We build powered wheelchairs and need a drive hub for the two spoked 24-inch wheels. The chair steers by their difference in speed. Each hub motor unit includes its own parking brake and a hand release for pushing the chair.

1. Volume: 6,000 hubs a year. Aim for a works cost of €150 each, with tooling spread over five years.
2. Supply: 24 V, 200 W; our controller gives 12 A for some minutes and 18 A peak.
3. Drive: 6 km/h on a 610 mm wheel, both ways. At the wheel, 37 N m for some minutes and 55 N m peak. Each hub moves 75 kg and must climb a 12° ramp.
4. Holding: when power fails, the wheel locks by itself and holds on that ramp.
5. Release: by hand, without tools, with less than 20 N. It must survive a 60 N push. The motor must not drive while released.
6. Shocks: 1,900 N upward in the wheel's middle plane at a kerb, and 525 N sideways at the tyre. Both can come together.
7. Size: no more than 225 mm in diameter, and 130 mm from outer face to frame. Mass: 5.5 kg at most.
8. Frame: a flat bracket, 60 × 115 mm and 8 to 12 mm thick, slotted for a cable. It takes a 12 mm axle with an M12 flanged nut at 60 N m, and two M8 bolts 46 mm above and below. Only axle and cable may stand above the mounting face.
9. Wheel: 24 spokes of 13 gauge.
10. Outer face: six M4 threads for our trim cap, on a 78.6 mm circle in three pairs, 38° within a pair.
11. Use: outdoors, in rain, road spray and grit.
12. Service: cable and brake can be changed without unlacing the wheel.

The designer's answer:

## What the wheel asks for

On 12° each hub needs 75 × 9.81 × sin 12° × 0.305 = 47 N m, and about 50 with rolling drag. That lies between the rated 37 and the peak 55 N m. 6 km/h is 52 rpm, and 37 N m at that speed is 200 W.

The kerb gives 1,900 N, 77 mm out from the frame: 146 N m. The side force adds 525 × 0.305 = 160 N m. The structure has to carry 306 N m on one side only.

## Where the obvious layouts run out

| Question | Alternative | Why it loses |
|---|---|---|
| Gears or none | Direct drive | At 14 kPa of gap shear and 85 mm radius, 55 N m needs 87 mm of active length. A ring of iron and copper 15 mm thick weighs 5.3 kg, nearly the whole limit |
| Ratio | One simple planetary stage | 25 to 1 from a 12-tooth sun needs a ring of at least 288 teeth, 288 mm at module 1 |
| Ratio | Two stages in series | A second carrier and three more planets, against the cost aim |
| Brake | Beside the rotor | It now overlaps the rotor by 17 mm; side by side, the hub would be 130.3 mm deep |
| Cable | Through the axle | A 9 mm hole in an M12 thread with a 9.85 mm core leaves 0.4 mm of wall |
| Hub bearings | Both on the inboard boss | 20 mm apart, the side force alone loads them with 525 × 305 / 20 = 8 kN |

I choose a flat inner-rotor motor and three stepped planets on a fixed carrier: 60/12 × 90/18 = 25. The ring gear turns with the shell.

## Motor and teeth

The stator is 125 mm across and 16 mm long, with 18 slots and 20 magnets across a 0.5 mm gap. I estimate 0.146 N m an ampere. With 85 % for the gears, 12 A gives 0.146 × 12 × 25 × 0.85 = 37 N m, and 18 A gives 56.

The brake loads the fast teeth most: 3.8 N m / 3 / 6 mm = 211 N on each planet wheel. Over 8 mm of face at module 1 that is about 63 MPa, where acetal yields. All gears are therefore steel.

## A small brake on the fast side

At the rotor the brake works through 25 to 1. Six springs of 9.4 N/mm, pressed from 13 to 9.2 mm, give 214 N. On two faces at 25.5 mm radius, with friction of 0.35, they hold 3.8 N m, or 95 N m at the wheel. At the wear limit, a gap of 0.45 mm, 89 remain. The ramp asks 47.

The coil must lift the armature hot and on a flat battery. I estimate 260 N at the worn gap against 200 N of springs, still to be tested.

## Freeing it by hand

A dog clutch in the gears would need its teeth to line up before it re-engaged. Lifting the armature by 0.15 mm is enough, so the lever turns a cam behind the brake, whose grooves raise two screws in the armature. They rise 0.55 mm over 8°, about 1 in 8. With friction the cam needs some 2.4 N m. The crank divides that by about 3.9, which makes 10 N at 60 mm; I allow 15.

A sprung ball holds either end. The cam also opens a switch in series with the brake coil before the lift starts, and the controller must refuse to drive while that circuit is open.

## Carrying the overhung wheel

The bearings stand 83.5 mm apart, one beyond the gears and one on the fixed boss. The outboard one takes 75 % of the wheel's load and 305 / 83.5 = 3.65 times the side force: 1,425 + 1,917 = 3.3 kN. I allow 3.5 against the 6904's static 3.7.

That load runs through retainer, carrier posts, motor cup and its 6.5 mm back wall. A bare 12 mm axle would see 146 N m / 170 mm³ = 860 MPa at a kerb, so it only clamps. The nut pulls with about 60 / (0.2 × 0.012) = 25 kN and holds the 55 mm boss on the torque plate: 25 kN × 27 mm = 675 N m before it rolls over, against 306. With the nut alone, one edge would begin to lift at about a quarter of that 675. Four M5 screws help to hold the boss to the plate, and two M8 bolts hold the plate to the frame and take the drive's reaction. As the nut's share ends at 169 N m, short of the 306, the preload of these screws and bolts must be set and summed for both joints before release.

Six ears screw the carrier to the motor cup. The outboard bearing's 3.5 kN stands 29 mm in front of that joint: 102 N m, or 102 / (3 × 0.0695) = 490 N on the worst screw, 7 mm outside the spigot. An ear as thin as the carrier's 3 mm rim, and 8 mm wide there, would see 490 × 7 / (8 × 3² / 6) = 286 MPa, where A380 yields at 160. The ears are therefore 7 mm thick, which leaves 53. At their foot the plate is 5.7 mm thick and sees 490 × 9.8 / (8 × 5.7² / 6) = 111 MPa, even if no more than the ear's own width bears it. M4 × 16 screws keep 9 mm of thread in the cup.

## What the cost aim decides

Milled from solid, the shell alone starts as 5.4 kg of aluminium. A die at an assumed €40,000, over 30,000 hubs, adds €1.30. The large pieces are therefore die-cast, mostly with 3 mm walls and draft, and 0.4 mm of stock only where a seat is cut.

| Pieces | Material | Process |
|---|---|---|
| Shell, spoke flange, cover, motor housing, carrier, retainer | Aluminium A380 | Die-cast, seats machined |
| Sun shaft, pinions | 16MnCr5 | Turned, hobbed, case-hardened, ground |
| Planet wheels | 42CrMo4 | Turned, broached, hobbed |
| Ring gear | 42CrMo4 | Forged, turned, broached |
| Axle | 42CrMo4 | Turned |
| Rotor | S235 | Forged, turned |
| Brake body | S235 | Turned |
| Torque plate, lever, armature | S355 | Stamped; armature ground |
| Brake plate; disc hub | DC01; C45 | Stamped |
| Friction disc | Phenolic friction compound | Pressed round its hub |
| Release cam | 16MnCr5 | Blanked, milled, case-hardened |
| Release shaft; spacers | Stainless 303; 11SMnPb30 | Turned |
| Laminations | M400-50A | Stamped, baked into a stack |
| Insulators | PA6-GF30 | Moulded |
| Brake and detent springs | Spring steel | Coiled |
| Hall board, which senses the rotor's position | FR4 | Etched, parts soldered on |

Bearings, needle cups, pins, seals, magnets, switch and screws are bought. The release screws carry no preload, so they come with a dry thread lock that can't run into the brake's gap.

## One cable past the axle

The 55 mm inboard journal leaves room for the 9 mm cable, 18.5 mm from the axle's centre. It enters a fixed part and never twists. Its eleven cores fan out behind the brake to keyed plugs, so a new cable needs no soldering at the stator.

## Building and opening it

The stator is shrunk into the bare housing first. Axle, Hall board and brake then go in cold through its bore, and the cable from behind. Carrier with rotor, planets and retainer follow. The shell and spoke flange go on from outside, the cover from the frame side.

For service, lever, torque plate and cover come off. The core is 148.6 mm over its ears and leaves through the 153 mm collar, with the spokes still laced.

## Check against the brief

| Target | Verdict |
|---|---|
| 37 and 55 N m | To be tested: I calculate 37 and 56, which leaves nothing for a lower efficiency |
| 6 km/h | To be tested at 37 N m: I estimate that it takes 23 of the 24 V, so a low battery slows it |
| 12° ramp | To be tested: it asks 50 N m, above the rated torque, which climbs about 8.6°. How long the winding bears that, and how long your controller gives the 16 A it takes, is open |
| Holding | Met: 89 N m worn, against 47; coil's lift to be tested |
| Release under 20 N | About 15; to be tested, with the 60 N push |
| No drive while released | To be tested with the controller, which must obey the switch |
| Shocks | To be tested: the outboard bearing has 5 % in hand, but the castings, above all the carrier's ears, and the clamped joint at the frame need a drop test |
| 225 × 130 mm | Met: 200 × 113.5 |
| 5.5 kg | Met: first estimate 4.2, sum of pieces nearer 4.75 |
| Frame, spokes, trim cap | Met: M8 threads at 46 mm, and 32 mm of axle for 12 of bracket and 16.1 of nut; the lever's screw stays 1.1 mm below the face; 2 × 12 holes of 2.8 mm for 2.3 mm spokes; six M4 on 78.6 mm, 38° within a pair |
| Rain and grit | To be tested |
| Service | Met |
| €150 | Not costed; castings, stampings and standard bearings serve it, but pieces, assembly and tooling must be priced before the dies are ordered |

The weak spots come from my own choices, and stay open. At a slanted kerb I estimate 125 MPa in the castings, where A380 yields at 160. The carrier's 7 mm ears stay below that too, but my sum leaves out what their corners add. A crack there could throw the rider, so after the drop test the ears must be searched for cracks before release. The axle's head presses on the housing with about 150 MPa, 6 % under the yield before the kerb's pull and creep in the heat are added, so its seat must be widened. A greased labyrinth guards the inboard bearing's own seal, but there is no further shaft seal and no breather; if spray gets in, both must be added. Released, the wheel still turns gears and rotor, so the drag when pushing needs measuring.

design.py (build123d, millimetres) builds the pieces and their assembly, and ends with product, the parts list, where each made piece names the folder of its shop programs. Its other words: bodies: what moves as one, the first standing still; joins: how the copies of a body hold; joints: a tree, each at 0 in the pose drawn; stops: copies that meet at the end of a range; loops: pins that close a linkage; couples: gears, screws, belts and cables; followers: pushed along until they touch; springs: their two ends; cables: drawn only; order: each copy with the way it comes from, and how far; show: about six seconds of the product at work; stands: false if it is held, hung or bolted down; mounted: what a wall, door or bench holds; along: threaded on before the wire is fixed; part_of: the larger machine; in_place: wound, tied or threaded where it sits; carries: the load of its use; yearly: how many are made in a year; spec: the ratings, loads, sizes and flows of such a product; drives: what moves each axis; tools: tool points with their payload; tolerances: datums, sizes and fits that matter, by piece. Part 1 of 3:

FILE: design.py
"""Geared hub motor for a spoked 24-inch wheelchair wheel: 24 V, 200 W, 25 : 1, with a spring-applied brake and a freewheel lever.

Every piece has its z on the wheel axis, pointing from the closed face toward the chair's frame.
Angles run clockwise as seen from the closed face.
"""
from math import acos, asin, atan2, cos, degrees, hypot, radians, sin, sqrt, tan

from build123d import *


# ---- Spoke flanges
LUGS = 6
LUG_TIP_R = 100
LUG_HALF = 16.7  # half width at the tip
LUG_FLARE = 15  # of each side
LUG_CORNER, LUG_BLEND = 2.5, 0.8
RIM_R = 93.8  # between the front lugs
FRONT_LUG_ANGLE = -7.5
REAR_LUG_ANGLE = 7.5
SPOKE_R = 96.5
SPOKE_PAIR = 15
SPOKE_D = 2.8
SPOKE_SINK_D = 5
SPOKE_SINK_Z = 9.7
SPOKE_MOUTH_D, MOUTH_BALL_R = 5.9, 4  # a spherical chamfer, square to the cone, breaks the edge of each front hole

# ---- Shell, from its ridge at z = 0
RIDGE_R = 76.5
CONE_ANGLE = 23  # the lugs lie on this cone
SCALLOP_R = 83.2  # where the scallops, run on, would meet z = 0
SCALLOP_Z = 12.5
LUG_BACK = 14
SHOULDER_R, SHOULDER_Z = 65, 1
LAND_R, LAND_Z = 62.3, 2.5
MOUTH_R = 58.4
FLOOR_R, FLOOR_Z = 57.3, 9
NOSE_R, NOSE_Z = 17, 1
LEDGE, LEDGE_DEPTH = 0.6, 0.8  # a fine step runs round the nose, and another round the mouth
NOSE_RECESS_D, NOSE_RECESS_DEPTH = 10, 0.8
NOSE_HOLE_D, NOSE_HOLE_DEPTH = 5, 4
FACE_BOSS_R, FACE_BOSS_D, FACE_BOSS_Z = 39.3, 6.8, 4
FACE_BOSS_PAIR = 38
FACE_THREAD = 6.5
WALL = 3
STOCK = 0.4  # on cast faces that are machined
DRUM_R, DRUM_BORE, DRUM_BORE_DEPTH = 89.2, 173, 7.5
FLANGE_JOINT = 64
FLANGE_SCREW_R = 91.6
RING_SEAT, RING_PILOT_D, RING_SCREW_R = 27.5, 100, 55.5
OUTBOARD_Z = 11.5
M2_THREAD, M3_THREAD, M4_THREAD = 4.9, 6.5, 9.2

# ---- Bearings: bore, outside, width
OUTBOARD = (20, 37, 9)  # 6904: it bears 3.7 kN at rest, and a kerb taken at a slant asks 3.5
INBOARD = (55, 72, 9)  # 6811
SUN_BEARING = (10, 22, 6)  # 6900, in clearance C3 as both its rings are pressed
TAIL_BEARING = (8, 22, 7)  # 608
NEEDLE = (6, 10, 8)  # HK0608
LIP_SEAL = (10, 18, 4)
SEAT_GRIP, INBOARD_GRIP, JOURNAL_GRIP = 0.015, 0.028, 0.01  # N7 seats and an m5 journal
SLIP, PILOT_PLAY = 0.01, 0.1  # of g6 journals, and of spigots
HUB_SHIM = 0.5  # picked at assembly to leave the wheel 0.05 to 0.1 of end play

# ---- Gearing: (60 / 12) x (90 / 18) = 25
MODULE = 1
SUN_TEETH, WHEEL_TEETH, PINION_TEETH, RING_TEETH = 12, 60, 18, 90
SUN_SHIFT = 0.4  # the wheels have as much the other way
BACKLASH, RING_BACKLASH, ROOT_FILLET = 0.05, 0.12, 0.38  # of each tooth
PLANET_R = MODULE * (SUN_TEETH + WHEEL_TEETH) / 2
RING_TIP_D, RING_WIDTH, RING_FLANGE, RING_FLANGE_D = 88.4, 10, 4, 123
PINION_LENGTH, WHEEL_WIDTH = 18.8, 8
WHEEL_HOLE_R, WHEEL_HOLE_D, TIMING_R, TIMING_HOLE_D = 19, 12, 22, 3
SPLINE_D, SPLINE_BORE, SPLINE_PLAY = 19, 16.3, 0.06
PIN_D, PIN_LENGTH, PIN_HOLE_D, PINION_BORE = 6, 32, 5.97, 9.985
PIN_SLIP_D = 6.03  # in the retainer
THRUST, END_PLAY = 0.5, 0.1

# ---- Rear spoke flange, from its joint with the shell; the whole core passes through its collar
FLANGE_THICK, FLANGE_RIM_R = 4, 91
COLLAR, COLLAR_R, COLLAR_BORE, COVER_SCREW_R = 14, 80, 153, 82
SPIGOT, SPIGOT_GROOVE = 6.5, (-4.9, -2.2)  # on flange and cover alike
FLANGE_RING, COVER_RING = (170, 2), (150, 2)  # O-rings, greased, and squeezed by a quarter

# ---- Cover, from its joint with the flange; it comes off a laced wheel
COVER_BACK, COVER_END, COVER_LIP_D = 20.5, 28.5, 66
SHIELD_D, SHIELD_GAP = 56, 0.6  # a greased labyrinth keeps spray and grit off the bearing's seal
JACK_ANGLE = 15  # from a cover screw; two of these screws jack the cover off its O-ring

# ---- Motor housing, from its joint face
MOTOR_JOINT = 45
HOUSING_R, EAR_R, EAR_D = 66.3, 69.5, 9.6
HOUSING_FLOOR, HOUSING_BACK, HOUSING_END = 42.5, 49, 62.5  # this wall bears the rider's overhung weight and the tyre's side load
BACK_FLAT_R, BACK_RIM = 42, 46  # the wall thins from there to its rim
JOURNAL_Z, JOURNAL_SHOULDER_D = 50, 60
JOURNAL_RING = (52, 1.5)  # O-ring
JOURNAL_GROOVE, JOURNAL_GROOVE_D = (54, 56), 52.6
BRAKE_SEAT, TAIL_Z, TAIL_BOSS_D, BOARD_SEAT = 37, 37.5, 28, 34.5
WAVE = 1
CABLE_R, CABLE_D, CABLE_WAY_D, CABLE_WAY_DEPTH = 18.5, 9, 12, 9  # the cable's inner plugs pass this way one by one
GROMMET_D, GROMMET_SEAT = 14, 4.5
GROMMET = (CABLE_D, 14.6, 4)  # moulded onto the cable; its seat squeezes it, and the torque plate takes a pull
PLATE_SCREW_R, M5_THREAD = 20, 9.5

# ---- Carrier, from the same joint face, and retainer, from its back
CARRIER_PAD, POST_TOP, POST_SCREW_R = -4, -17.5, 37
POST_PILOT_D, POST_PILOT, POST_PLAY = 8, 2, 0.05  # a pilot on each post takes the rider's weight and the planets' reaction
PILOT_ZONE, BORE_ZONE = 0.03, 0.02  # true position of the pilots, and of their bores and the pin holes: any retainer fits any carrier
GUSSET_R, GUSSET = 61, 8.5  # two behind each post
CARRIER_EAR = 7  # thicker than the rim, as a kerb taken at a slant bends the ears
CARRIER_FLOOR, CARRIER_SPIGOT, CARRIER_BOSS = 2, 3, 4  # its plate is 5 thick, for the rider's weight on the posts
SEAL_BOSS, SEAL_Z, SUN_BEARING_Z, SUN_HOLE_D = -3.5, -2, 2.5, 13
RETAINER_R, RETAINER_THICK, STUB_SHOULDER_D = 43.2, 5.5, 24.5
HOOD_R, HOOD_DEPTH, HOOD_ROOF, HOOD_PAD_D = 10.7, 6.5, 4.5, 16  # one over each pinion

# ---- Axle (12 mm wheelchair axle, M12 at 60 N m) and torque plate. Nothing but axle and cable stands above the plate's face.
# The frame's bracket is a plate of 60 x 115 or more, with a slot for the cable; the nut and two M8 bolts draw it down.
BRACKET, NUT_THREAD = 10, 12.5  # it is 8 to 12 thick, and the nut stands where it leaves it
AXLE_HEAD_D, AXLE_HEAD, AXLE_SEAT_D, AXLE_SEAT = 21.6, 3, 14, 19
AXLE_D, AXLE_LENGTH, AXLE_THREAD = 12, 55, 27  # the bracket rests on 5 of plain shank; on the thinnest the nut stays clear of the run-out
AXLE_KNURL = 4  # next to the head; the plain seat beyond it seals
PLATE_THICK, PLATE_R, PLATE_BORE, ARM_LENGTH, ARM_R, ARM_BOLT = 6, 31, 14.4, 46, 11, 8

# ---- Motor: 18 slots, 20 poles
SLOTS, POLES = 18, 20
STATOR_D, STATOR_BORE, STATOR_GRIP = 125, 86, 0.09
SHEET, SHEETS = 0.5, 32
STACK = SHEET * SHEETS
STATOR_Z = 54.5
TAB_ANGLE, TAB_R, TAB_D, TAB_PLAY = 60, 58.9, 10, 0.1  # a tab behind a phase's middle tooth clocks the stack to the Hall board
TOOTH, TOOTH_ROOT, SLOT_END, SLOT_MOUTH = 6.5, 45.3, 57.3, 2.5
CAP_THICK, CAP_WALL, LINER, LINER_LENGTH = 1.5, 4.2, 1.15, 7.8
CAP_INNER_R, CAP_OUTER_R = 43.5, 60
COIL_BUILD = (2.3, 3.4)  # two layers at the tooth's tip and three at its root leave the needle a lane of 3
AIR_GAP, MAGNET = 0.5, 2.5
ROTOR_D = STATOR_BORE - 2 * (AIR_GAP + MAGNET)
ROTOR_BORE, ROTOR_LENGTH, ROTOR_WEB, ROTOR_HUB, HEX, HEX_CORNER = 73, 20, 2.5, 13, 19, 1.5
HEX_LEAD_R = 8  # its lead-in finds a disc that lies 1.5 off centre; the spacers allow 0.7
SHAFT_Z, SUN_WIDTH, SHAFT_TAIL, CENTRE_HOLE = 31.5, 9.5, 6.5, 2.5
KEY, KEY_LENGTH, KEY_DEPTH, KEYWAY = 3, 8, 1.8, 1.4  # DIN 6885
CLIP_D, CLIP_GROOVE = 8, 1.1  # DIN 6799

# ---- Brake: 6 x 36 N on two faces at R25.5 hold 3.8 N m, or 110 N m at the wheel with the gears' drag.
# Hot and on a flat battery (100 C, 21 V) the coil pulls 650 N across the new gap, and 260 across 0.45, the limit of wear, against 200 N of springs.
BRAKE_D, BRAKE_BORE, BRAKE_LENGTH = 70, 19, 13  # its bore shuts the tail bearing in
COIL_INNER_R, COIL_OUTER_R, POCKET_DEPTH = 20, 27.5, 9
BRAKE_SCREW_R, LEAD_HOLE_D, PULL_HOLE_D = 31.25, 4.5, 4
BRAKE_GAP, ARMATURE_THICK, ARMATURE_BORE = 0.2, 4.8, 23
BRAKE_PLATE_D, BRAKE_PLATE_BORE, BRAKE_PLATE_THICK = 71, 36, 2.8
DISC_D, DISC_LINING_D, DISC_THICK, DISC_STOCK = 56, 46, 3.5, 0.25
DISC_HUB_D, DISC_WEB, DISC_KEY_D, HEX_PLAY = 38, 3, 7, 0.1  # the steel hub that is moulded into the disc
SPACER_D, SPACER_BORE = 5.5, 3.2
SPACER_LENGTH = DISC_THICK + ARMATURE_THICK + BRAKE_GAP
SPRING_D, SPRING_WIRE, SPRING_POCKET_D = 5, 0.8, 5.3
SPRING_LENGTH = POCKET_DEPTH + BRAKE_GAP

# ---- Freewheel. The lever's crank turns a cam on the brake's back, whose two grooves lift the heads of two screws in the armature.
# Lever down is drive, lever up is free; 15 N at the paddle move it, and a ball holds it at either stop.
LEVER_SWING, LEVER_LENGTH, LEVER_THICK = 25, 60, 2.5  # to each side
LEVER_HUB_R, LEVER_END_R, LEVER_GAP, LEVER_ROOM = 7, 10, 0.2, 0.45
RELEASE_R, RELEASE_D, RELEASE_PLAY, RELEASE_FLATS = 20.5, 8, 0.05, 6
RELEASE_GLAND_D, RELEASE_GLAND, RELEASE_THREAD = 10.4, 2, 7
CRANK, CRANK_PIN_D, CRANK_HUB_R, CRANK_END_R, CRANK_SEAT, CRANK_SEAT_D = 7, 4, 5.5, 2.5, 42.7, 12
CRANK_THRUST_R, CRANK_RELIEF = 5.3, 0.4
CAM_THICK, CAM_PLAY, CAM_HUB_R, CAM_WRAP, CAM_ARM, CAM_PAD = 3, 0.15, 20.5, 122, 13, 9  # it passes inside the Hall board
CAM_GUIDE_R = 26.4
CAM_SLOT, CAM_LAND, CAM_RAMP = 3.6, 0.8, (-4, 4)  # the grooves rise evenly between these angles, and meet the heads when the switch has opened
RELEASE_GAP, RELEASE_LIFT = 0.4, 0.15  # in drive the heads stand free by more than the lining's wear
RELEASE_SET = BRAKE_GAP - RELEASE_LIFT  # left between armature and magnet at free; the screws are set to shims of this thickness
RELEASE_SINK_D = 3.6  # leads the screws' locking coat into the armature's threads without shaving it off
LOBE_R, LOBE_DROP, LOBE_RAMP = 35, 1.2, (-5.3, -2.3)  # works the switch
DETENT_R, BALL_D, DETENT_HOLE_D = 22, 5, 3
DETENT_BORE = SPRING_POCKET_D  # it clears the widest spring of EN 15800 grade 2, coated and compressed
SWITCH_R, SWITCH_SEAT, SWITCH_FACE_D, SWITCH_SIZE, SWITCH_HOLES = 35.5, 41.8, 16, (6.5, 12.8, 5.8), (5, 6.5)
PLUNGER_D, PLUNGER_LENGTH = 2.4, 3.5

# ---- Hall board; its own angles count from its middle sensor
BOARD_ANGLE, BOARD_FROM, BOARD_TO = TAB_ANGLE + 30, -29, 29  # a multiple of 6 from the stator's tab times both directions alike
BOARD_INNER_R, BOARD_OUTER_R, BOARD_THICK = 36, 53, 1.6  # it slides in under the coils
BOARD_SCREW_R, BOARD_SCREW_ANGLE, BOARD_HOLE_D = 40, 22, 3.2  # a key reaches them through the stator's bore
SOCKET_R, SOCKET_ANGLE, SOCKET_HEIGHT = 45.5, 4, 4.3

# ---- Inner plugs, on the housing's floor: radius and angle; width, length and height as mated
PHASE_PLUG, PHASE_PLUG_SIZE = (46, 268), (11.3, 22, 5.4)
BRAKE_PLUGS, BRAKE_PLUG_SIZE = ((42, 176), (52, 176)), (6, 16, 5)  # of the coil and of the switch

# ---- Plug
GRIP_LENGTH, GRIP_D, RELIEF_D, TIP_LENGTH, TIP_D = 45, 15, 10.4, 10.5, 13.3

# ---- Depths that follow from the above, behind the ridge or in a piece's own frame
RETAINER_Z = MOTOR_JOINT + POST_TOP
PINION_Z = RETAINER_Z - HOOD_DEPTH + THRUST + END_PLAY
RING_Z = RING_SEAT + RING_FLANGE - RING_WIDTH
ROTOR_Z = STATOR_Z
STATOR_SHOULDER = STATOR_Z + STACK - MOTOR_JOINT
SHAFT_SHOULDER = MOTOR_JOINT + TAIL_Z - SHAFT_Z
KEY_Z = ROTOR_Z + ROTOR_HUB / 2 - SHAFT_Z
CLIP_Z = ROTOR_Z + ROTOR_HUB - SHAFT_Z
BRAKE_Z = MOTOR_JOINT + BRAKE_SEAT - BRAKE_LENGTH
ARMATURE_Z = BRAKE_Z - BRAKE_GAP - ARMATURE_THICK
BRAKE_PLATE_Z = BRAKE_Z - SPACER_LENGTH - BRAKE_PLATE_THICK
AXLE_Z = TAIL_Z + TAIL_BEARING[2] + WAVE
INBOARD_Z = MOTOR_JOINT + JOURNAL_Z
COVER_JOINT = FLANGE_JOINT + COLLAR
COVER_LIP = INBOARD_Z + INBOARD[2] - COVER_JOINT
STUB_SHOULDER = OUTBOARD_Z + OUTBOARD[2] + HUB_SHIM - RETAINER_Z
STUB_END = STUB_SHOULDER - OUTBOARD[2]
PLATE_Z = MOTOR_JOINT + HOUSING_END
CAM_Z = MOTOR_JOINT + BRAKE_SEAT
CAM_GUIDE = BRAKE_SEAT + CAM_THICK + CAM_PLAY
CAM_SWING = degrees(atan2(CRANK * sin(radians(LEVER_SWING)), RELEASE_R + CRANK * cos(radians(LEVER_SWING))))
BALL_Z = CAM_Z + CAM_THICK + sqrt(BALL_D ** 2 - DETENT_HOLE_D ** 2) / 2
DETENT_SPRING_Z = BALL_Z + sqrt(BALL_D ** 2 - (SPRING_D - 2 * SPRING_WIRE) ** 2) / 2
DETENT_FLOOR = DETENT_SPRING_Z + SPRING_LENGTH - MOTOR_JOINT
LEVER_Z = PLATE_Z + LEVER_GAP
MOUTH_BALL_RISE = sqrt(MOUTH_BALL_R ** 2 - (SPOKE_MOUTH_D / 2) ** 2)
MOUTH_BALL_Z = (SPOKE_R - RIDGE_R) * tan(radians(CONE_ANGLE)) - MOUTH_BALL_RISE * cos(radians(CONE_ANGLE))
AXIS_HEIGHT = LUG_TIP_R + 0.5

PITCH = {2: 0.4, 3: 0.5, 4: 0.7, 5: 0.8, 8: 1.25, 12: 1.75}
CLEARANCE = {2: 2.2, 3: 3.4, 4: 4.5, 5: 5.5}
SUNK_HEAD = 2.24  # ISO 10642, times the thread
CUT = Mode.SUBTRACT
ON_BASE = (Align.CENTER, Align.CENTER, Align.MIN)


def polar(r, angle):
    return (r * cos(radians(angle)), r * sin(radians(angle)))


def circle_of(r, count, start=0):
    return [polar(r, start + 360 * k / count) for k in range(count)]


def pairs_of(r, count, start, apart):
    return [polar(r, start + 360 * k / count + side * apart / 2) for k in range(count) for side in (-1, 1)]


FRONT_SPOKES = pairs_of(SPOKE_R, LUGS, FRONT_LUG_ANGLE, SPOKE_PAIR)
MOUTH_BALLS = pairs_of(SPOKE_R + MOUTH_BALL_RISE * sin(radians(CONE_ANGLE)), LUGS, FRONT_LUG_ANGLE, SPOKE_PAIR)
REAR_SPOKES = pairs_of(SPOKE_R, LUGS, REAR_LUG_ANGLE, SPOKE_PAIR)
FACE_BOSSES = pairs_of(FACE_BOSS_R, 3, 90, FACE_BOSS_PAIR)
FLANGE_SCREWS = circle_of(FLANGE_SCREW_R, LUGS, FRONT_LUG_ANGLE)
COVER_SCREW_ANGLE = FRONT_LUG_ANGLE + 180 / LUGS
COVER_SCREWS = circle_of(COVER_SCREW_R, LUGS, COVER_SCREW_ANGLE)
JACKS = circle_of(COVER_SCREW_R, 2, COVER_SCREW_ANGLE + JACK_ANGLE)
RING_SCREWS = circle_of(RING_SCREW_R, 6, 30)
MOTOR_SCREWS = circle_of(EAR_R, 6, 30)
PLANETS = circle_of(PLANET_R, 3)
WHEEL_HOLES = circle_of(WHEEL_HOLE_R, 6, 30)
TIMING_HOLE = [(TIMING_R, 0)]
POST_SCREWS = circle_of(POST_SCREW_R, 3, 60)
PLATE_SCREWS = circle_of(PLATE_SCREW_R, 4, 45)
SPACERS = circle_of(BRAKE_SCREW_R, 4, 45)
SPRINGS = circle_of(BRAKE_SCREW_R, 6)
PULL_SCREWS = circle_of(BRAKE_SCREW_R, 2, 90)
DETENT = [polar(DETENT_R, 90)]
DETENT_HOLES = pairs_of(DETENT_R, 1, 90, 2 * CAM_SWING)
SWITCH_SCREWS = [(SWITCH_R + SWITCH_HOLES[0], side * SWITCH_HOLES[1] / 2) for side in (-1, 1)]
SWITCH_FACE = [(SWITCH_R + SWITCH_SIZE[0] / 2, 0)]
TAB = [polar(TAB_R, TAB_ANGLE)]
BOARD_HOLES = pairs_of(BOARD_SCREW_R, 1, 0, 2 * BOARD_SCREW_ANGLE)
BOARD_SCREWS = pairs_of(BOARD_SCREW_R, 1, BOARD_ANGLE, 2 * BOARD_SCREW_ANGLE)
ARM_HOLES = circle_of(ARM_LENGTH, 2, 90)
CABLE_WAY = [(-CABLE_R, 0)]
RELEASE = [(RELEASE_R, 0)]
LEAD_HOLE = [(-(COIL_INNER_R + COIL_OUTER_R) / 2, 0)]
CENTRE = [(0, 0)]


# ---------------------------------------------------------------- features


def outline(points, plane=Plane.XY):
    """A sketch through points (u, v), or (u, v, radius) for a rounded corner."""
    with BuildSketch(plane) as sketch:
        with BuildLine():
            Polyline([p[:2] for p in points], close=True)
        make_face()
        for p in points:
            if len(p) == 3:
                fillet(sketch.vertices().sort_by_distance(p[:2])[0], p[2])
    return sketch.sketch


def spin(points, mode=Mode.ADD):
    """Revolves a half section of (r, z) points about z."""
    revolve(outline(points, Plane.XZ), Axis.Z, mode=mode)


def bosses(places, points, mode=Mode.ADD):
    """Round features at places, from their flank of (r, z) points."""
    with BuildPart(mode=Mode.PRIVATE) as feature:
        spin([(0, points[0][1]), *(p for p in points if p[0]), (0, points[-1][1])])
    with Locations(*places):
        add(feature.part, mode=mode)


def holes(places, d, z0, z1):
    bosses(places, [(d / 2, z0), (d / 2, z1)], CUT)


def tap_drill(size, thread):
    """Diameter and full depth of the drill for a blind thread."""
    return size - PITCH[size], thread + 2 * PITCH[size]


def tapped(places, size, z, thread, way=1):
    """Blind threads from the face at z, with a chamfer and the drill's point."""
    core, depth = tap_drill(size, thread)
    flank = [(size / 2 + 0.8, -0.5), (size / 2, 0.3), (size / 2, thread), (core / 2, thread), (core / 2, depth), (0, depth + 0.18 * core)]
    bosses(places, [(r, z + way * h) for r, h in flank], CUT)


def countersunk(places, size, z, thick, way=1):
    """Clearance holes for ISO 10642 heads, from the face at z."""
    head, hole = SUNK_HEAD * size / 2, CLEARANCE[size] / 2
    bosses(places, [(r, z + way * h) for r, h in [(head + 0.5, -0.5), (hole, head - hole), (hole, thick + 0.5)]], CUT)


def ears(count, start, r0, r1, width, z0, z1, draft):
    """Round-ended pads from r0 to r1, which narrow from z0 toward z1."""
    with BuildPart(mode=Mode.PRIVATE) as ear:
        for z in (z0, z1):
            with BuildSketch(Plane.XY.offset(z)):
                with Locations(((r0 + r1) / 2, 0)):
                    SlotCenterToCenter(r1 - r0, width - 2 * abs(z - z0) * tan(radians(draft)))
        loft(ruled=True)
    with PolarLocations(0, count, start):
        add(ear.part)


def ribs(angles, r0, r1, z0, z1, width=2.4):
    """Radial ribs on the face at z0, with draft, a root fillet and a rounded crest."""
    sunk, crest = z0 + (0.5 if z1 < z0 else -0.5), width / 2 - 0.07 * abs(z1 - z0)
    side = [(width / 2 + 1, sunk), (width / 2 + 1, z0), (width / 2, z0, 0.6), (crest, z1, 0.6)]
    with BuildPart(mode=Mode.PRIVATE) as rib:
        extrude(outline(side + [(-p[0], *p[1:]) for p in side[::-1]], Plane.YZ.offset(r0)), r1 - r0, dir=(1, 0, 0))
    with Locations(*[Rot(0, 0, a) for a in angles]):
        add(rib.part)


def arc_slot(r, start, end, width, z=0):
    """A round-ended slot along a circle."""
    with BuildSketch(Plane.XY.offset(z)) as sketch:
        with BuildLine(mode=Mode.PRIVATE) as way:
            CenterArc((0, 0), r, start, end - start)
        SlotArc(way.line.edge(), width)
    return sketch.sketch


def link(r0, r1, length):
    """The outline round a circle of r0 at the origin and one of r1 along x."""
    angle = degrees(acos((r0 - r1) / length))
    (x0, y0), (x1, y1) = polar(r0, angle), polar(r1, angle)
    with BuildSketch() as sketch:
        with BuildLine():
            ThreePointArc((x0, y0), (-r0, 0), (x0, -y0))
            Line((x0, -y0), (length + x1, -y1))
            ThreePointArc((length + x1, -y1), (length + r1, 0), (length + x1, y1))
            Line((length + x1, y1), (x0, y0))
        make_face()
    return sketch.sketch


def sharp(sketch):
    """The corners of a sketch whose edges aren't tangent."""
    def tangents(corner):
        return [e % end for e in sketch.edges() for end in (0, 1) if (e @ end - Vector(corner)).length < 0.001]
    return [v for v in sketch.vertices() if abs(Vector.dot(*tangents(v))) < 0.9999]


def tooth_flank(teeth, thickness, root, tip):
    """(radius, half angle) along a 20 degree involute, for a tooth of that thickness on the pitch circle."""
    pitch_r, pressure = MODULE * teeth / 2, radians(20)
    base = pitch_r * cos(pressure)
    start = max(base, root)
    half = lambda r: (thickness / (2 * pitch_r) + tan(pressure) - pressure - tan(acos(base / r)) + acos(base / r)) / radians(1)
    return [(root, half(start))] * (root < base) + [(r, half(r)) for r in (start, start + 0.45 * (tip - start), tip)]


def toothed(teeth, flank, phase=0, root_fillet=0):
    """A gear's outline, with a tooth at the angle phase."""
    step = 360 / teeth
    with BuildSketch() as sketch:
        with BuildLine():
            for k in range(teeth):
                middle = phase + k * step
                for side in (-1, 1):
                    points = [polar(r, middle + side * a) for r, a in flank]
                    ThreePointArc(*points[-3:])
                    if len(points) == 4:
                        Line(*points[:2])
                (root, foot), (tip, crest) = flank[0], flank[-1]
                ThreePointArc(polar(tip, middle - crest), polar(tip, middle), polar(tip, middle + crest))
                ThreePointArc(polar(root, middle + foot), polar(root, middle + step / 2), polar(root, middle + step - foot))
        make_face()
        if root_fillet:
            fillet([v for v in sketch.vertices() if Vector(v).length < root + 0.01], root_fillet)
    return sketch.sketch


def tip_d(teeth, shift=0):
    return MODULE * (teeth + 2 + 2 * shift)


def spur(teeth, shift=0, phase=0):
    thickness = MODULE * (radians(90) + 2 * shift * tan(radians(20))) - BACKLASH
    tip = tip_d(teeth, shift) / 2
    return toothed(teeth, tooth_flank(teeth, thickness, tip - 2.25 * MODULE, tip), phase, ROOT_FILLET)


RING_GAP = tooth_flank(RING_TEETH, MODULE * radians(90) + RING_BACKLASH, RING_TIP_D / 2, MODULE * (RING_TEETH / 2 + 1.25))
SPLINE_GAP = tooth_flank(PINION_TEETH, MODULE * radians(90) - BACKLASH + SPLINE_PLAY, SPLINE_BORE / 2, (SPLINE_D + SPLINE_PLAY) / 2)


def lugged(z, rim_r, tip_r, half, blend, angle):
    """The outline of a spoke flange: a rim with six flared lugs."""
    root, tip = [(LUG_TIP_R + x, half - x * tan(radians(LUG_FLARE))) for x in (-25, 5)]
    with BuildSketch(Plane.XY.offset(z)) as sketch:
        Circle(rim_r)
        with PolarLocations(0, LUGS, angle):
            Polygon((root[0], -root[1]), (tip[0], -tip[1]), tip, root, align=None)
        Circle(tip_r, mode=Mode.INTERSECT)
        for r, radius in ((rim_r, blend), (tip_r, LUG_CORNER)):
            fillet([v for v in sketch.vertices() if abs(Vector(v).length - r) < 0.01], radius)
    return sketch.sketch


# ---------------------------------------------------------------- shell, spoke flange and cover


def cast_shell():
    """The outboard half as die-cast. It parts at the backs of the lugs."""
    floor, end = FLOOR_Z + WALL, FLANGE_JOINT + STOCK
    collar, bore = RING_PILOT_D / 2, OUTBOARD[1] / 2
    with BuildPart() as shell:
        # rim, lugs and the scallops between them
        foot = lugged(SCALLOP_Z, RIM_R, LUG_TIP_R - 0.05, LUG_HALF, 4.5, FRONT_LUG_ANGLE)
        loft([lugged(0, SCALLOP_R, LUG_TIP_R - 0.5, LUG_HALF - 2.3, 7.5, FRONT_LUG_ANGLE), foot], ruled=True)
        loft([foot, lugged(LUG_BACK, RIM_R + 0.05, LUG_TIP_R, LUG_HALF + 0.05, 4.5, FRONT_LUG_ANGLE)], ruled=True)
        # drum, with a rib behind each lug for the flange's screws
        spin([(0, LUG_BACK - 1), (DRUM_R + 2.5, LUG_BACK - 1), (DRUM_R + 2.5, LUG_BACK), (DRUM_R + 0.6, LUG_BACK, 1.5), (DRUM_R, end), (0, end)])
        relief = [(DRUM_R + 0.7, LUG_BACK + 3), (DRUM_R + 0.8, LUG_BACK - 2.8, 0.8), (DRUM_R + 4, LUG_BACK - 2.8, 0.8), (DRUM_R + 4.4, LUG_BACK + 3)]
        for k in range(LUGS):
            revolve(outline(relief, Plane.XZ.rotated((0, 0, FRONT_LUG_ANGLE - 5.5 + 360 * k / LUGS))), Axis.Z, 11, mode=CUT)
        ears(LUGS, FRONT_LUG_ANGLE, DRUM_R - 2, FLANGE_SCREW_R, 9.2, LUG_BACK - 3.5, end, 0.75)
        # the room inside, with the collars for the bearing and the ring gear
        spin([(0, NOSE_Z + 6), (4.6, NOSE_Z + 6, 0.8), (4.9, NOSE_Z + WALL, 1), (NOSE_R - WALL - 0.2, NOSE_Z + WALL, 1),
              (NOSE_R - WALL + 0.2, OUTBOARD_Z - 1, 1), (bore - 2.5, OUTBOARD_Z - 0.6), (bore - 2.4, OUTBOARD_Z + STOCK),
              (bore - STOCK - 0.45, OUTBOARD_Z + STOCK), (bore - STOCK, OUTBOARD_Z + OUTBOARD[2]),
              (bore + 3.1, OUTBOARD_Z + OUTBOARD[2], 0.8), (bore + 3.5, floor, 2),
              (collar - STOCK - 0.7, floor, 1.5), (collar - STOCK, RING_SEAT + STOCK), (collar + 2.8, RING_SEAT + STOCK), (collar + 3.5, floor, 1),
              (FLOOR_R + 3.2, floor, 3), (MOUTH_R + 3.2, LAND_Z + WALL, 1.2), (SHOULDER_R + 1, SHOULDER_Z + WALL + 0.3), (RIDGE_R, WALL + 0.2, 3),
              (DRUM_BORE / 2 - STOCK - 1.2, 7, 3), (DRUM_BORE / 2 - STOCK, end), (0, end)], CUT)
        ears(6, 30, RING_SCREW_R - 0.5, RING_SCREW_R, 9.6, LAND_Z + WALL - 1, RING_SEAT + STOCK, 1.5)
        bosses(FACE_BOSSES, [(4.6, floor - 1), (4.3, floor + 3, 1), (0, floor + 3)])
        ribs([90 + 120 * k + side * FACE_BOSS_PAIR / 2 for k in range(3) for side in (-1, 1)], bore + 2, collar + 1, floor, floor + 2.5)
        # the face: stepped nose, recess, ledge, land, chamfer, dished shoulder and the cone of the lugs
        edge = LUG_TIP_R + 2
        spin([(0, -1), (0, NOSE_Z), (NOSE_R - 0.2, NOSE_Z, 0.4), (NOSE_R - 0.1, NOSE_Z + LEDGE_DEPTH), (NOSE_R - 0.1 + LEDGE, NOSE_Z + LEDGE_DEPTH, 0.3),
              (NOSE_R + 0.9, FLOOR_Z, 1), (FLOOR_R, FLOOR_Z, 2.5), (MOUTH_R, LAND_Z + LEDGE_DEPTH, 0.3), (MOUTH_R + LEDGE, LAND_Z + LEDGE_DEPTH), (MOUTH_R + LEDGE + 0.1, LAND_Z, 0.3),
              (LAND_R, LAND_Z, 0.6), (SHOULDER_R, SHOULDER_Z, 0.6), (RIDGE_R, 0, 3), (edge, (edge - RIDGE_R) * tan(radians(CONE_ANGLE))), (edge, -1)], CUT)
        cone = shell.faces().sort_by_distance((RIDGE_R + 5, 0, 0))[0]
        fillet([e for e in cone.edges() if all(hypot(v.X, v.Y) > SCALLOP_R for v in e.vertices())], LUG_BLEND)
        foot_r = FACE_BOSS_D / 2 + 0.2
        bosses(FACE_BOSSES, [(foot_r + 1.2, FLOOR_Z + 1), (foot_r + 1.2, FLOOR_Z), (foot_r, FLOOR_Z, 0.9), (FACE_BOSS_D / 2 - 0.1, FACE_BOSS_Z, 0.6), (0, FACE_BOSS_Z)])
        # cored pilot hole for a trim cap
        recess = NOSE_Z + NOSE_RECESS_DEPTH
        bosses(CENTRE, [(NOSE_RECESS_D / 2 + 0.7, NOSE_Z - 0.4), (NOSE_RECESS_D / 2, NOSE_Z + 0.3), (NOSE_RECESS_D / 2 - 0.1, recess),
                        (NOSE_HOLE_D / 2, recess), (NOSE_HOLE_D / 2 - 0.3, NOSE_Z + NOSE_HOLE_DEPTH, 0.8), (0, NOSE_Z + NOSE_HOLE_DEPTH)], CUT)
    return shell.part


def seat(d, mouth, bottom, inner=0, lead=0.5):
    """Half section of a turned bore, from its chamfered mouth to its shoulder."""
    way = 1 if bottom > mouth else -1
    return [(inner, mouth - way), (d / 2 + lead + 1, mouth - way), (d / 2, mouth + way * lead), (d / 2, bottom), (inner, bottom)]


def skim(r0, r1, z0, z1):
    """Takes the stock off a flat ring."""
    spin([(r0, z0), (r1, z0), (r1, z1), (r0, z1)], CUT)


def make_shell():
    with BuildPart() as shell:
        add(cast_shell())
        # turned in one chucking
        skim(DRUM_BORE / 2 - 5, LUG_TIP_R, FLANGE_JOINT, FLANGE_JOINT + 1)
        spin(seat(DRUM_BORE, FLANGE_JOINT, FLANGE_JOINT - DRUM_BORE_DEPTH, DRUM_BORE / 2 - 5, 0.8), CUT)
        skim(RING_PILOT_D / 2 - 3, RING_FLANGE_D / 2, RING_SEAT, RING_SEAT + 1)
        spin(seat(RING_PILOT_D, RING_SEAT, RING_Z - 0.5, RING_PILOT_D / 2 - 3), CUT)
        spin(seat(OUTBOARD[1] - SEAT_GRIP, OUTBOARD_Z + OUTBOARD[2], OUTBOARD_Z), CUT)
        tapped(FLANGE_SCREWS, 4, FLANGE_JOINT, M4_THREAD, -1)
        tapped(RING_SCREWS, 4, RING_SEAT, M4_THREAD, -1)
        # face bosses and spoke holes
        tapped(FACE_BOSSES, 4, FACE_BOSS_Z, FACE_THREAD)
        sink = (SPOKE_SINK_D - SPOKE_D) / 2
        bosses(FRONT_SPOKES, [(SPOKE_SINK_D / 2, 0), (SPOKE_SINK_D / 2, SPOKE_SINK_Z), (SPOKE_D / 2, SPOKE_SINK_Z + sink), (SPOKE_D / 2, LUG_BACK - 0.5),
                              (SPOKE_D / 2 + 1, LUG_BACK + 0.5)], CUT)
        with Locations(*[(x, y, MOUTH_BALL_Z) for x, y in MOUTH_BALLS]):
            Sphere(MOUTH_BALL_R, mode=CUT)
    return shell.part


def cast_spigot(bore):
    return [(0, -SPIGOT - STOCK), (bore / 2 + STOCK, -SPIGOT - STOCK), (bore / 2 + STOCK + 0.3, -STOCK)]


def turn_spigot(bore, o_ring):
    """Joint face, spigot and O-ring groove."""
    r, (near, far) = (bore - PILOT_PLAY) / 2, SPIGOT_GROOVE
    spin([(r - 8, -SPIGOT - 1), (r - 8, -SPIGOT), (r - 0.5, -SPIGOT), (r, -SPIGOT + 0.5), (r, near), (o_ring[0] / 2, near),
          (o_ring[0] / 2, far), (r, far), (r, 0), (LUG_TIP_R + 1, 0), (LUG_TIP_R + 1, -SPIGOT - 1)], CUT)


def cast_flange():
    bore, top = COLLAR_BORE / 2 - STOCK, COLLAR + STOCK
    with BuildPart() as flange:
        with BuildSketch(Plane.XY.offset(-STOCK)):
            add(lugged(0, FLANGE_RIM_R, LUG_TIP_R, LUG_HALF, 3, REAR_LUG_ANGLE))
        extrude(amount=FLANGE_THICK + STOCK, taper=3)
        ears(LUGS, FRONT_LUG_ANGLE, FLANGE_SCREW_R - 4, FLANGE_SCREW_R, 9.4, -STOCK, FLANGE_THICK, 3)
        # spigot, and the collar with its bosses for the cover
        spin([*cast_spigot(DRUM_BORE), (DRUM_BORE / 2 + 1.5, FLANGE_THICK), (COLLAR_R + 0.4, FLANGE_THICK, 1), (COLLAR_R, top), (0, top)])
        ears(LUGS, COVER_SCREW_ANGLE, COLLAR_R - 2, COVER_SCREW_R, 9.4, FLANGE_THICK - 1, top, 2)
        ears(2, COVER_SCREW_ANGLE + JACK_ANGLE, COLLAR_R - 1, COVER_SCREW_R - 1, 7.4, FLANGE_THICK - 1, top, 2)
        bosses(COVER_SCREWS, [(1.55, top + 0.1), (1.2, top - 9)], CUT)
        spin([(0, -SPIGOT - 1), (82, -SPIGOT - 1), (81.7, 0.5, 1), (bore, 0.5, 0.8), (bore - 0.3, top + 1), (0, top + 1)], CUT)
    return flange.part


def make_spoke_flange():
    with BuildPart() as flange:
        add(cast_flange())
        turn_spigot(DRUM_BORE, FLANGE_RING)
        skim(COLLAR_BORE / 2 - 2, COVER_SCREW_R + 6, COLLAR, COLLAR + 1)
        spin(seat(COLLAR_BORE, COLLAR, -1, lead=0.8), CUT)
        tapped(COVER_SCREWS, 4, COLLAR, M4_THREAD, -1)
        holes(FLANGE_SCREWS, CLEARANCE[4], -1, FLANGE_THICK + 1)
        bosses(REAR_SPOKES, [(SPOKE_D / 2 + 1, -0.5), (SPOKE_D / 2, 0.5), (SPOKE_D / 2, FLANGE_THICK - 0.9), (SPOKE_D / 2 + 1.4, FLANGE_THICK + 0.5)], CUT)
    return flange.part


def cast_cover():
    """The inboard dome with its bearing boss and ribs"""
    bore, inside = INBOARD[1] / 2, COVER_BACK - WALL
    with BuildPart() as cover:
        spin([*cast_spigot(COLLAR_BORE), (COLLAR_R, -STOCK), (COLLAR_R - 0.2, FLANGE_THICK, 0.8), (74.6, FLANGE_THICK, 1.5), (73.4, COVER_BACK, 10),
              (bore + 4.4, COVER_BACK, 1.5), (bore + 4, COVER_END, 1.5), (0, COVER_END)])
        ears(LUGS, COVER_SCREW_ANGLE, COLLAR_R - 2, COVER_SCREW_R, 9.4, -STOCK, FLANGE_THICK, 3)
        ears(2, COVER_SCREW_ANGLE + JACK_ANGLE, COLLAR_R - 2, COVER_SCREW_R, 9.4, -STOCK, FLANGE_THICK, 3)
        ribs(range(15, 360, 30), bore + 2, 60, COVER_BACK, COVER_BACK + 3)
        spin([(0, -SPIGOT - 1), (72, -SPIGOT - 1), (71.5, FLANGE_THICK), (70.5, inside, 7), (bore - STOCK, inside), (bore - STOCK - 0.45, COVER_LIP - STOCK),
              (COVER_LIP_D / 2, COVER_LIP - STOCK), (COVER_LIP_D / 2 - 0.1, COVER_LIP + SHIELD_GAP), (SHIELD_D / 2 - STOCK, COVER_LIP + SHIELD_GAP),
              (SHIELD_D / 2 - STOCK - 0.2, COVER_END + 1), (0, COVER_END + 1)], CUT)
    return cover.part


def make_cover():
    with BuildPart() as cover:
        add(cast_cover())
        turn_spigot(COLLAR_BORE, COVER_RING)
        spin(seat(INBOARD[1] - INBOARD_GRIP, COVER_BACK - WALL, COVER_LIP), CUT)
        holes(CENTRE, SHIELD_D, COVER_LIP, COVER_END + 1)
        holes(COVER_SCREWS, CLEARANCE[4], -1, FLANGE_THICK + 1)
        holes(JACKS, 4, -1, FLANGE_THICK + 1)
    return cover.part

# ---------------------------------------------------------------- fixed core


def cast_housing():
    """The motor's cup, with the wide boss through which axle, cable and release shaft pass."""
    bore, back, floor, guide = STATOR_D / 2 - STOCK, HOUSING_BACK, HOUSING_FLOOR, CAM_GUIDE - STOCK
    journal, tail, end = INBOARD[0] / 2 + STOCK, TAIL_BEARING[1] / 2 - STOCK, HOUSING_END + STOCK
    with BuildPart() as housing:
        spin([(0, -STOCK), (HOUSING_R, -STOCK), (HOUSING_R - 0.5, STATOR_SHOULDER + 1, 3), (HOUSING_R - 2, STATOR_SHOULDER + 5, 3), (HOUSING_R - 2.3, BACK_RIM, 7),
              (BACK_FLAT_R, back, 20), (JOURNAL_SHOULDER_D / 2 + 1.5, back, 2), (JOURNAL_SHOULDER_D / 2 - 0.4, JOURNAL_Z + STOCK), (journal + 0.35, JOURNAL_Z + STOCK), (journal, end), (0, end)])
        ears(6, 30, HOUSING_R - 2, EAR_R, EAR_D, -STOCK, 14, 1.5)
        spin([(0, -1), (bore, -1), (bore - 0.8, STATOR_SHOULDER - STOCK), (CAP_OUTER_R + 1.2, STATOR_SHOULDER - STOCK), (CAP_OUTER_R + 0.7, floor, 4),
              (TAIL_BOSS_D / 2 + 0.45, floor), (TAIL_BOSS_D / 2 + 0.2, TAIL_Z), (tail, TAIL_Z), (tail - 0.55, AXLE_Z + AXLE_HEAD - STOCK), (AXLE_SEAT_D / 2 - STOCK, AXLE_Z + AXLE_HEAD - STOCK),
              (AXLE_SEAT_D / 2 - STOCK - 0.55, end + 1), (0, end + 1)], CUT)
        # pads for the brake, ribs that guide the cam, and posts for the detent, the switch and the Hall board
        ears(4, 45, BRAKE_SCREW_R, BRAKE_D / 2 - 1.5, 9, floor + 0.5, BRAKE_SEAT - 2, 3)
        ribs((45, 135, 225, 315), TAIL_BOSS_D / 2 - 1, CAM_HUB_R - 3, floor, guide, 3)
        bosses(DETENT, [(4.3, floor + 0.5), (4.1, guide)])
        ears(1, 0, SWITCH_R + 3, SWITCH_R + 3.5, 14, floor + 0.5, SWITCH_SEAT - STOCK, 3)
        bosses(BOARD_SCREWS, [(4, floor + 0.5), (3.5, BOARD_SEAT, 0.5), (0, BOARD_SEAT)])
        # the wires fan out in a pocket with a flared lip
        extrude(arc_slot(CABLE_R + 1, 164, 196, 9.6, floor - 0.01), HOUSING_END - floor - 6, taper=2, mode=CUT)
        with BuildSketch(Plane.XY.offset(floor - 0.01)):
            with Locations((-CABLE_R - 2.5, 0)):
                SlotCenterToCenter(7, 9.6, rotation=90)
        extrude(amount=2, taper=40, mode=CUT)
        # pockets that core the boss out: from the floor, between the plate's screws and under them; then from its end
        extrude(arc_slot(PLATE_SCREW_R, 251, 289, 8.6, floor - 0.01), HOUSING_END - floor - 6, taper=2, mode=CUT)
        for places, r0, r1, z0, z1 in ((pairs_of(PLATE_SCREW_R, 1, 0, 50), 2.6, 2.1, floor - 0.1, end - 5),
                                       (pairs_of(PLATE_SCREW_R, 1, 90, 48), 3.4, 2.9, floor - 0.1, end - 5),
                                       (circle_of(PLATE_SCREW_R + 1, 4, 45), 3, 2.7, floor - 0.1, back - 0.5),
                                       ([polar(16, 90)], 1.5, 1.2, floor - 0.1, back),
                                       ([polar(PLATE_SCREW_R + 1, 90)], 3.2, 2.9, end + 0.1, end - 6),
                                       (circle_of(12, 4, 45) + circle_of(12, 2, 90), 2.6, 2.2, end + 0.1, end - 10),
                                       ([(11, 0)], 1.9, 1.5, end + 0.1, end - 10)):
            bosses(places, [(r0, z0), (r1, z1, 1), (0, z1)], CUT)
        # cored leads for the drills
        bosses(PLATE_SCREWS, [(1.95, end + 0.1), (1.4, end - 11.5)], CUT)
        bosses(MOTOR_SCREWS, [(1.55, -STOCK - 0.1), (1.25, 7)], CUT)
        bosses(RELEASE, [(RELEASE_D / 2 - 0.5, end + 0.1), (RELEASE_D / 2 - 1.2, floor + 3)], CUT)
        bosses(DETENT, [(2.2, guide - 0.1), (1.6, DETENT_FLOOR - 1)], CUT)
    return housing.part


def make_housing():
    r, (near, far) = (INBOARD[0] - SLIP) / 2, JOURNAL_GROOVE
    with BuildPart() as housing:
        add(cast_housing())
        # turned from the open side
        skim(STATOR_D / 2 - 4, EAR_R + EAR_D, -1, 0)
        spin(seat(STATOR_D, 0, STATOR_SHOULDER, STATOR_D / 2 - 4), CUT)
        spin(seat(BRAKE_D + 0.05, BRAKE_SEAT - 2, BRAKE_SEAT, 20), CUT)
        spin(seat(TAIL_BEARING[1], TAIL_Z, AXLE_Z + AXLE_HEAD), CUT)
        spin(seat(AXLE_SEAT_D, AXLE_Z + AXLE_HEAD, HOUSING_END + 1, lead=0.3), CUT)
        # journal with its O-ring groove
        spin([(0, HOUSING_END + 1), (0, HOUSING_END), (r - 0.8, HOUSING_END), (r, HOUSING_END - 0.8), (r, far), (JOURNAL_GROOVE_D / 2, far),
              (JOURNAL_GROOVE_D / 2, near), (r, near), (r, JOURNAL_Z), (r + 4, JOURNAL_Z), (r + 4, HOUSING_END + 1)], CUT)
        # the groove for the stator's tab is cut in one set-up with the Hall board's threads
        holes(TAB, TAB_D, -1, STATOR_SHOULDER)
        tapped(BOARD_SCREWS, 3, BOARD_SEAT, M3_THREAD)
        tapped(MOTOR_SCREWS, 4, 0, M4_THREAD + 1)
        tapped(SPACERS, 3, BRAKE_SEAT, M3_THREAD)
        # the cam's journal and guide faces, the release shaft, the detent and the switch
        spin([(TAIL_BOSS_D / 2 - 1, TAIL_Z - 0.5), (TAIL_BOSS_D / 2, TAIL_Z + 0.5), (TAIL_BOSS_D / 2, CAM_GUIDE), (CAM_GUIDE_R, CAM_GUIDE), (CAM_GUIDE_R, TAIL_Z - 0.5)], CUT)
        holes(RELEASE, CRANK_SEAT_D, CAM_GUIDE, CRANK_SEAT)
        bosses(RELEASE, [(RELEASE_D / 2 + 1, CRANK_SEAT - 0.5), (RELEASE_D / 2, CRANK_SEAT + 0.5), (RELEASE_D / 2, HOUSING_END + 1)], CUT)
        holes(RELEASE, RELEASE_GLAND_D, HOUSING_END - RELEASE_GLAND, HOUSING_END + 1)
        holes(DETENT, DETENT_BORE, CAM_GUIDE - 1, DETENT_FLOOR)
        holes(SWITCH_FACE, SWITCH_FACE_D, SWITCH_SEAT - 1, SWITCH_SEAT)
        tapped(SWITCH_SCREWS, 2, SWITCH_SEAT, M2_THREAD)
        tapped(PLATE_SCREWS, 5, HOUSING_END, M5_THREAD, -1)
        holes(CABLE_WAY, CABLE_WAY_D, HOUSING_END - CABLE_WAY_DEPTH, HOUSING_END)
        holes(CABLE_WAY, GROMMET_D, HOUSING_END - GROMMET_SEAT, HOUSING_END + 1)
    return housing.part


def cast_carrier():
    """The motor's front cover, which carries the planets' pins and three posts for the retainer."""
    spigot, bearing = STATOR_D / 2 + STOCK, SUN_BEARING[1] / 2 - STOCK
    boss_end = SUN_BEARING_Z + SUN_BEARING[2]
    with BuildPart() as carrier:
        spin([(0, -WALL), (HOUSING_R - 0.2, -WALL, 0.8), (HOUSING_R, STOCK), (0, STOCK)])
        ears(6, 30, HOUSING_R - 2, EAR_R, EAR_D, STOCK, -CARRIER_EAR, 3)
        spin([(0, 0), (spigot + 0.15, 0), (spigot, CARRIER_SPIGOT), (spigot - 3, CARRIER_SPIGOT, 0.6), (spigot - 4.5, CARRIER_FLOOR, 1),
              (bearing + 4.3, CARRIER_FLOOR, 1.5), (bearing + 3.9, boss_end, 0.8), (0, boss_end)])
        bosses(PLANETS, [(7.5, 0), (7.5, CARRIER_FLOOR), (6.2, CARRIER_FLOOR, 0.8), (6, CARRIER_BOSS, 0.8), (0, CARRIER_BOSS)])
        bosses(PLANETS, [(6.1, -WALL + 1), (6, CARRIER_PAD - STOCK)])
        bosses(CENTRE, [(12, -WALL + 0.5), (11, SEAL_BOSS)])
        with BuildPart(mode=Mode.PRIVATE) as post:
            extrude(outline([(28.5, 0, 2), (42.6, -9.4, 2), (42.6, 9.4, 2)], Plane.XY.offset(-WALL)), WALL + POST_TOP - STOCK, dir=(0, 0, 1), taper=1.1)
        with PolarLocations(0, 3, 60):
            add(post.part)
        fillet([e for e in carrier.edges(Select.LAST) if abs(e.center().Z + WALL) < 0.01], 1.2)
        with BuildPart(mode=Mode.PRIVATE) as gussets:
            for y in (-6, 6):
                loft([outline([(40, y - half), (reach, y - half), (reach, y + half), (40, y + half)], Plane.XY.offset(z))
                      for z, reach, half in ((0.5 - WALL, GUSSET_R, 2), (-WALL - GUSSET, 41.5, 1.6))], ruled=True)
        with PolarLocations(0, 3, 60):
            add(gussets.part)
        bosses(POST_SCREWS, [(POST_PILOT_D / 2 + 0.45, POST_TOP), (POST_PILOT_D / 2 + 0.3, POST_TOP - POST_PILOT)])
        bosses(POST_SCREWS, [(2.6, CARRIER_SPIGOT + 1), (2.1, -3, 1), (0, -3)], CUT)
        bosses(CENTRE, [(SUN_HOLE_D / 2 - 0.15, -WALL - 1), (SUN_HOLE_D / 2, SEAL_Z + STOCK), (LIP_SEAL[1] / 2 - STOCK - 0.3, SEAL_Z + STOCK),
                        (LIP_SEAL[1] / 2 - STOCK, SUN_BEARING_Z + STOCK), (bearing - 0.4, SUN_BEARING_Z + STOCK), (bearing + 0.07, boss_end + 1)], CUT)
    return carrier.part


CARRIER_SPIGOT_D = STATOR_D - PILOT_PLAY


def make_carrier():
    r = CARRIER_SPIGOT_D / 2
    with BuildPart() as carrier:
        add(cast_carrier())
        spin([(r - 1.5, CARRIER_SPIGOT + 1), (r, CARRIER_SPIGOT - 0.5), (r, 0), (EAR_R + EAR_D, 0), (EAR_R + EAR_D, CARRIER_SPIGOT + 1)], CUT)
        spin(seat(SUN_BEARING[1] - SEAT_GRIP, SUN_BEARING_Z + SUN_BEARING[2], SUN_BEARING_Z), CUT)
        spin(seat(LIP_SEAL[1], SUN_BEARING_Z, SEAL_Z, lead=0.3), CUT)
        skim(0, RETAINER_R + 1, POST_TOP - POST_PILOT - 1, POST_TOP)
        pilot, tip = (POST_PILOT_D - POST_PLAY) / 2, POST_TOP - POST_PILOT
        bosses(POST_SCREWS, [(pilot, POST_TOP), (pilot, tip + 0.3), (pilot - 0.3, tip)])
        holes(PLANETS, 16, CARRIER_PAD - 1, CARRIER_PAD)
        bosses(PLANETS, [(PIN_D / 2 + 0.8, CARRIER_PAD - 0.5), (PIN_HOLE_D / 2, CARRIER_PAD + 0.3), (PIN_HOLE_D / 2, CARRIER_BOSS + 1)], CUT)
        tapped(POST_SCREWS, 4, tip, M4_THREAD + 0.5)
        holes(MOTOR_SCREWS, CLEARANCE[4], -CARRIER_EAR - 1, 1)
    return carrier.part


HOOD_ROOM = [(HOOD_R + 0.5, 1), (HOOD_R, -HOOD_DEPTH - 0.3, 0.8), (HOOD_PAD_D / 2 - 0.4, -HOOD_DEPTH - 0.3), (HOOD_PAD_D / 2 - 0.7, STOCK - HOOD_DEPTH)]


def cast_retainer():
    """Ties the planets' pins together under three hoods, and carries the shell's outboard bearing on its stub."""
    stub, shoulder, front, roof = OUTBOARD[0] / 2 + STOCK, STUB_SHOULDER_D / 2, -RETAINER_THICK, -HOOD_DEPTH - HOOD_ROOF
    with BuildPart() as retainer:
        spin([(0, STUB_END - STOCK), (stub, STUB_END - STOCK), (stub + 0.25, STUB_SHOULDER - STOCK), (shoulder - 0.3, STUB_SHOULDER - STOCK),
              (shoulder + 1, front, 1.5), (RETAINER_R + 1, front), (RETAINER_R + 1, STOCK), (0, STOCK)])
        bosses(PLANETS, [(HOOD_R + 3.6, front + 1), (HOOD_R + 3.6, front), (HOOD_R + 2.7, front, 0.8), (HOOD_R + 2.4, roof, 1.5), (0, roof)])
        bosses(CENTRE, [(RETAINER_R, STOCK), (RETAINER_R - 0.5, STUB_END - 1)], Mode.INTERSECT)
        bosses(PLANETS, HOOD_ROOM, CUT)
        bosses(CENTRE, [(5.6, 1), (4.7, STUB_END + 3, 1.5), (0, STUB_END + 3)], CUT)
    return retainer.part


PILOT_DEPTH = POST_PILOT + 0.3


def make_retainer():
    r, pilot, pin = (OUTBOARD[0] - SLIP) / 2, POST_PILOT_D / 2, PIN_SLIP_D / 2
    with BuildPart() as retainer:
        add(cast_retainer())
        skim(0, RETAINER_R + 1, 0, 1)
        spin([(0, STUB_END - 1), (0, STUB_END), (r - 0.5, STUB_END), (r, STUB_END + 0.5), (r, STUB_SHOULDER), (r + 4, STUB_SHOULDER), (r + 4, STUB_END - 1)], CUT)
        holes(PLANETS, HOOD_PAD_D, -HOOD_DEPTH, 1)
        bosses(PLANETS, [(pin, -HOOD_DEPTH - HOOD_ROOF - 1), (pin, -HOOD_DEPTH - 0.3), (pin + 0.8, 0.5 - HOOD_DEPTH)], CUT)
        bosses(POST_SCREWS, [(pilot + 0.8, 0.5), (pilot, -0.3), (pilot, -PILOT_DEPTH)], CUT)
        holes(POST_SCREWS, CLEARANCE[4], -RETAINER_THICK - 1, 0)
    return retainer.part


AXLE_FLANK = [(AXLE_HEAD_D / 2 - 0.3, 0), (AXLE_HEAD_D / 2, 0.3), (AXLE_HEAD_D / 2, AXLE_HEAD - 0.5), (AXLE_HEAD_D / 2 - 0.5, AXLE_HEAD),
              (AXLE_SEAT_D / 2 + 0.02, AXLE_HEAD), (AXLE_SEAT_D / 2 + 0.02, AXLE_HEAD + AXLE_SEAT - 2), (AXLE_D / 2, AXLE_HEAD + AXLE_SEAT),
              (AXLE_D / 2, AXLE_LENGTH - 1.2), (AXLE_D / 2 - 1.2, AXLE_LENGTH)]


def make_axle():
    with BuildPart() as axle:
        bosses(CENTRE, AXLE_FLANK)
    return axle.part


def torque_plate_blank():
    """Two arms, tapped M8 for bolts from the frame's side; a slot for the cable; and a notch whose flanks stop the lever."""
    room, reach, slant = LEVER_HUB_R + LEVER_ROOM, 20, asin((PLATE_R - ARM_R) / ARM_LENGTH)
    x, y = PLATE_R / cos(slant), PLATE_R / sin(slant)
    with BuildSketch() as blank:
        add(outline([(x, 0), (0, y, ARM_R), (-x, 0), (0, -y, ARM_R)]))
        with Locations((-CABLE_R - 10, 0)):
            SlotCenterToCenter(20, CABLE_D + 0.4, mode=CUT)
        with Locations(*RELEASE):
            add(link(room, room + reach * sin(radians(LEVER_SWING)), reach), mode=CUT)
        fillet(sharp(blank.sketch_local), 2.5)
    return blank.sketch


def make_torque_plate():
    with BuildPart() as plate:
        extrude(torque_plate_blank(), PLATE_THICK)
        holes(CENTRE, PLATE_BORE, -1, PLATE_THICK + 1)
        holes(ARM_HOLES, ARM_BOLT, -1, PLATE_THICK + 1)
        countersunk(PLATE_SCREWS, 5, PLATE_THICK, PLATE_THICK, -1)
    return plate.part


# ---------------------------------------------------------------- motor


def slot_points(inset=0, mouth=SLOT_MOUTH):
    """A winding slot about +x, inset from the iron, open toward the bore."""
    half = radians(180 / SLOTS)
    beside = lambda along, off: (along * cos(half) + off * sin(half), along * sin(half) - off * cos(half))
    radius = max(1 - inset, 0.2)
    side = [(STATOR_BORE / 2 - 1, mouth / 2), (STATOR_BORE / 2 + 1.3 + 1.25 * inset, mouth / 2),
            (*beside(TOOTH_ROOT + inset, TOOTH / 2 + inset), radius), (*beside(SLOT_END - inset, TOOTH / 2 + inset), radius)]
    return [(p[0], -p[1], *p[2:]) for p in side] + [((SLOT_END - inset) / cos(half), 0)] + side[::-1]


def lamination_blank():
    with BuildSketch() as blank:
        Circle((STATOR_D + STATOR_GRIP) / 2)
        with Locations(*TAB):
            Circle(TAB_D / 2 - TAB_PLAY)
        for amount in (0.5, -0.5):  # rounds the tab's roots
            offset(amount=amount)
    return blank.sketch


def make_lamination():
    """The sheets carry bonding varnish, and are baked into a stack on a mandrel that holds their tabs in line."""
    with BuildPart() as lamination:
        with BuildSketch():
            add(lamination_blank())
            Circle(STATOR_BORE / 2, mode=CUT)
            with PolarLocations(0, SLOTS, 180 / SLOTS):
                add(outline(slot_points()), mode=CUT)
        extrude(amount=SHEET)
    return lamination.part
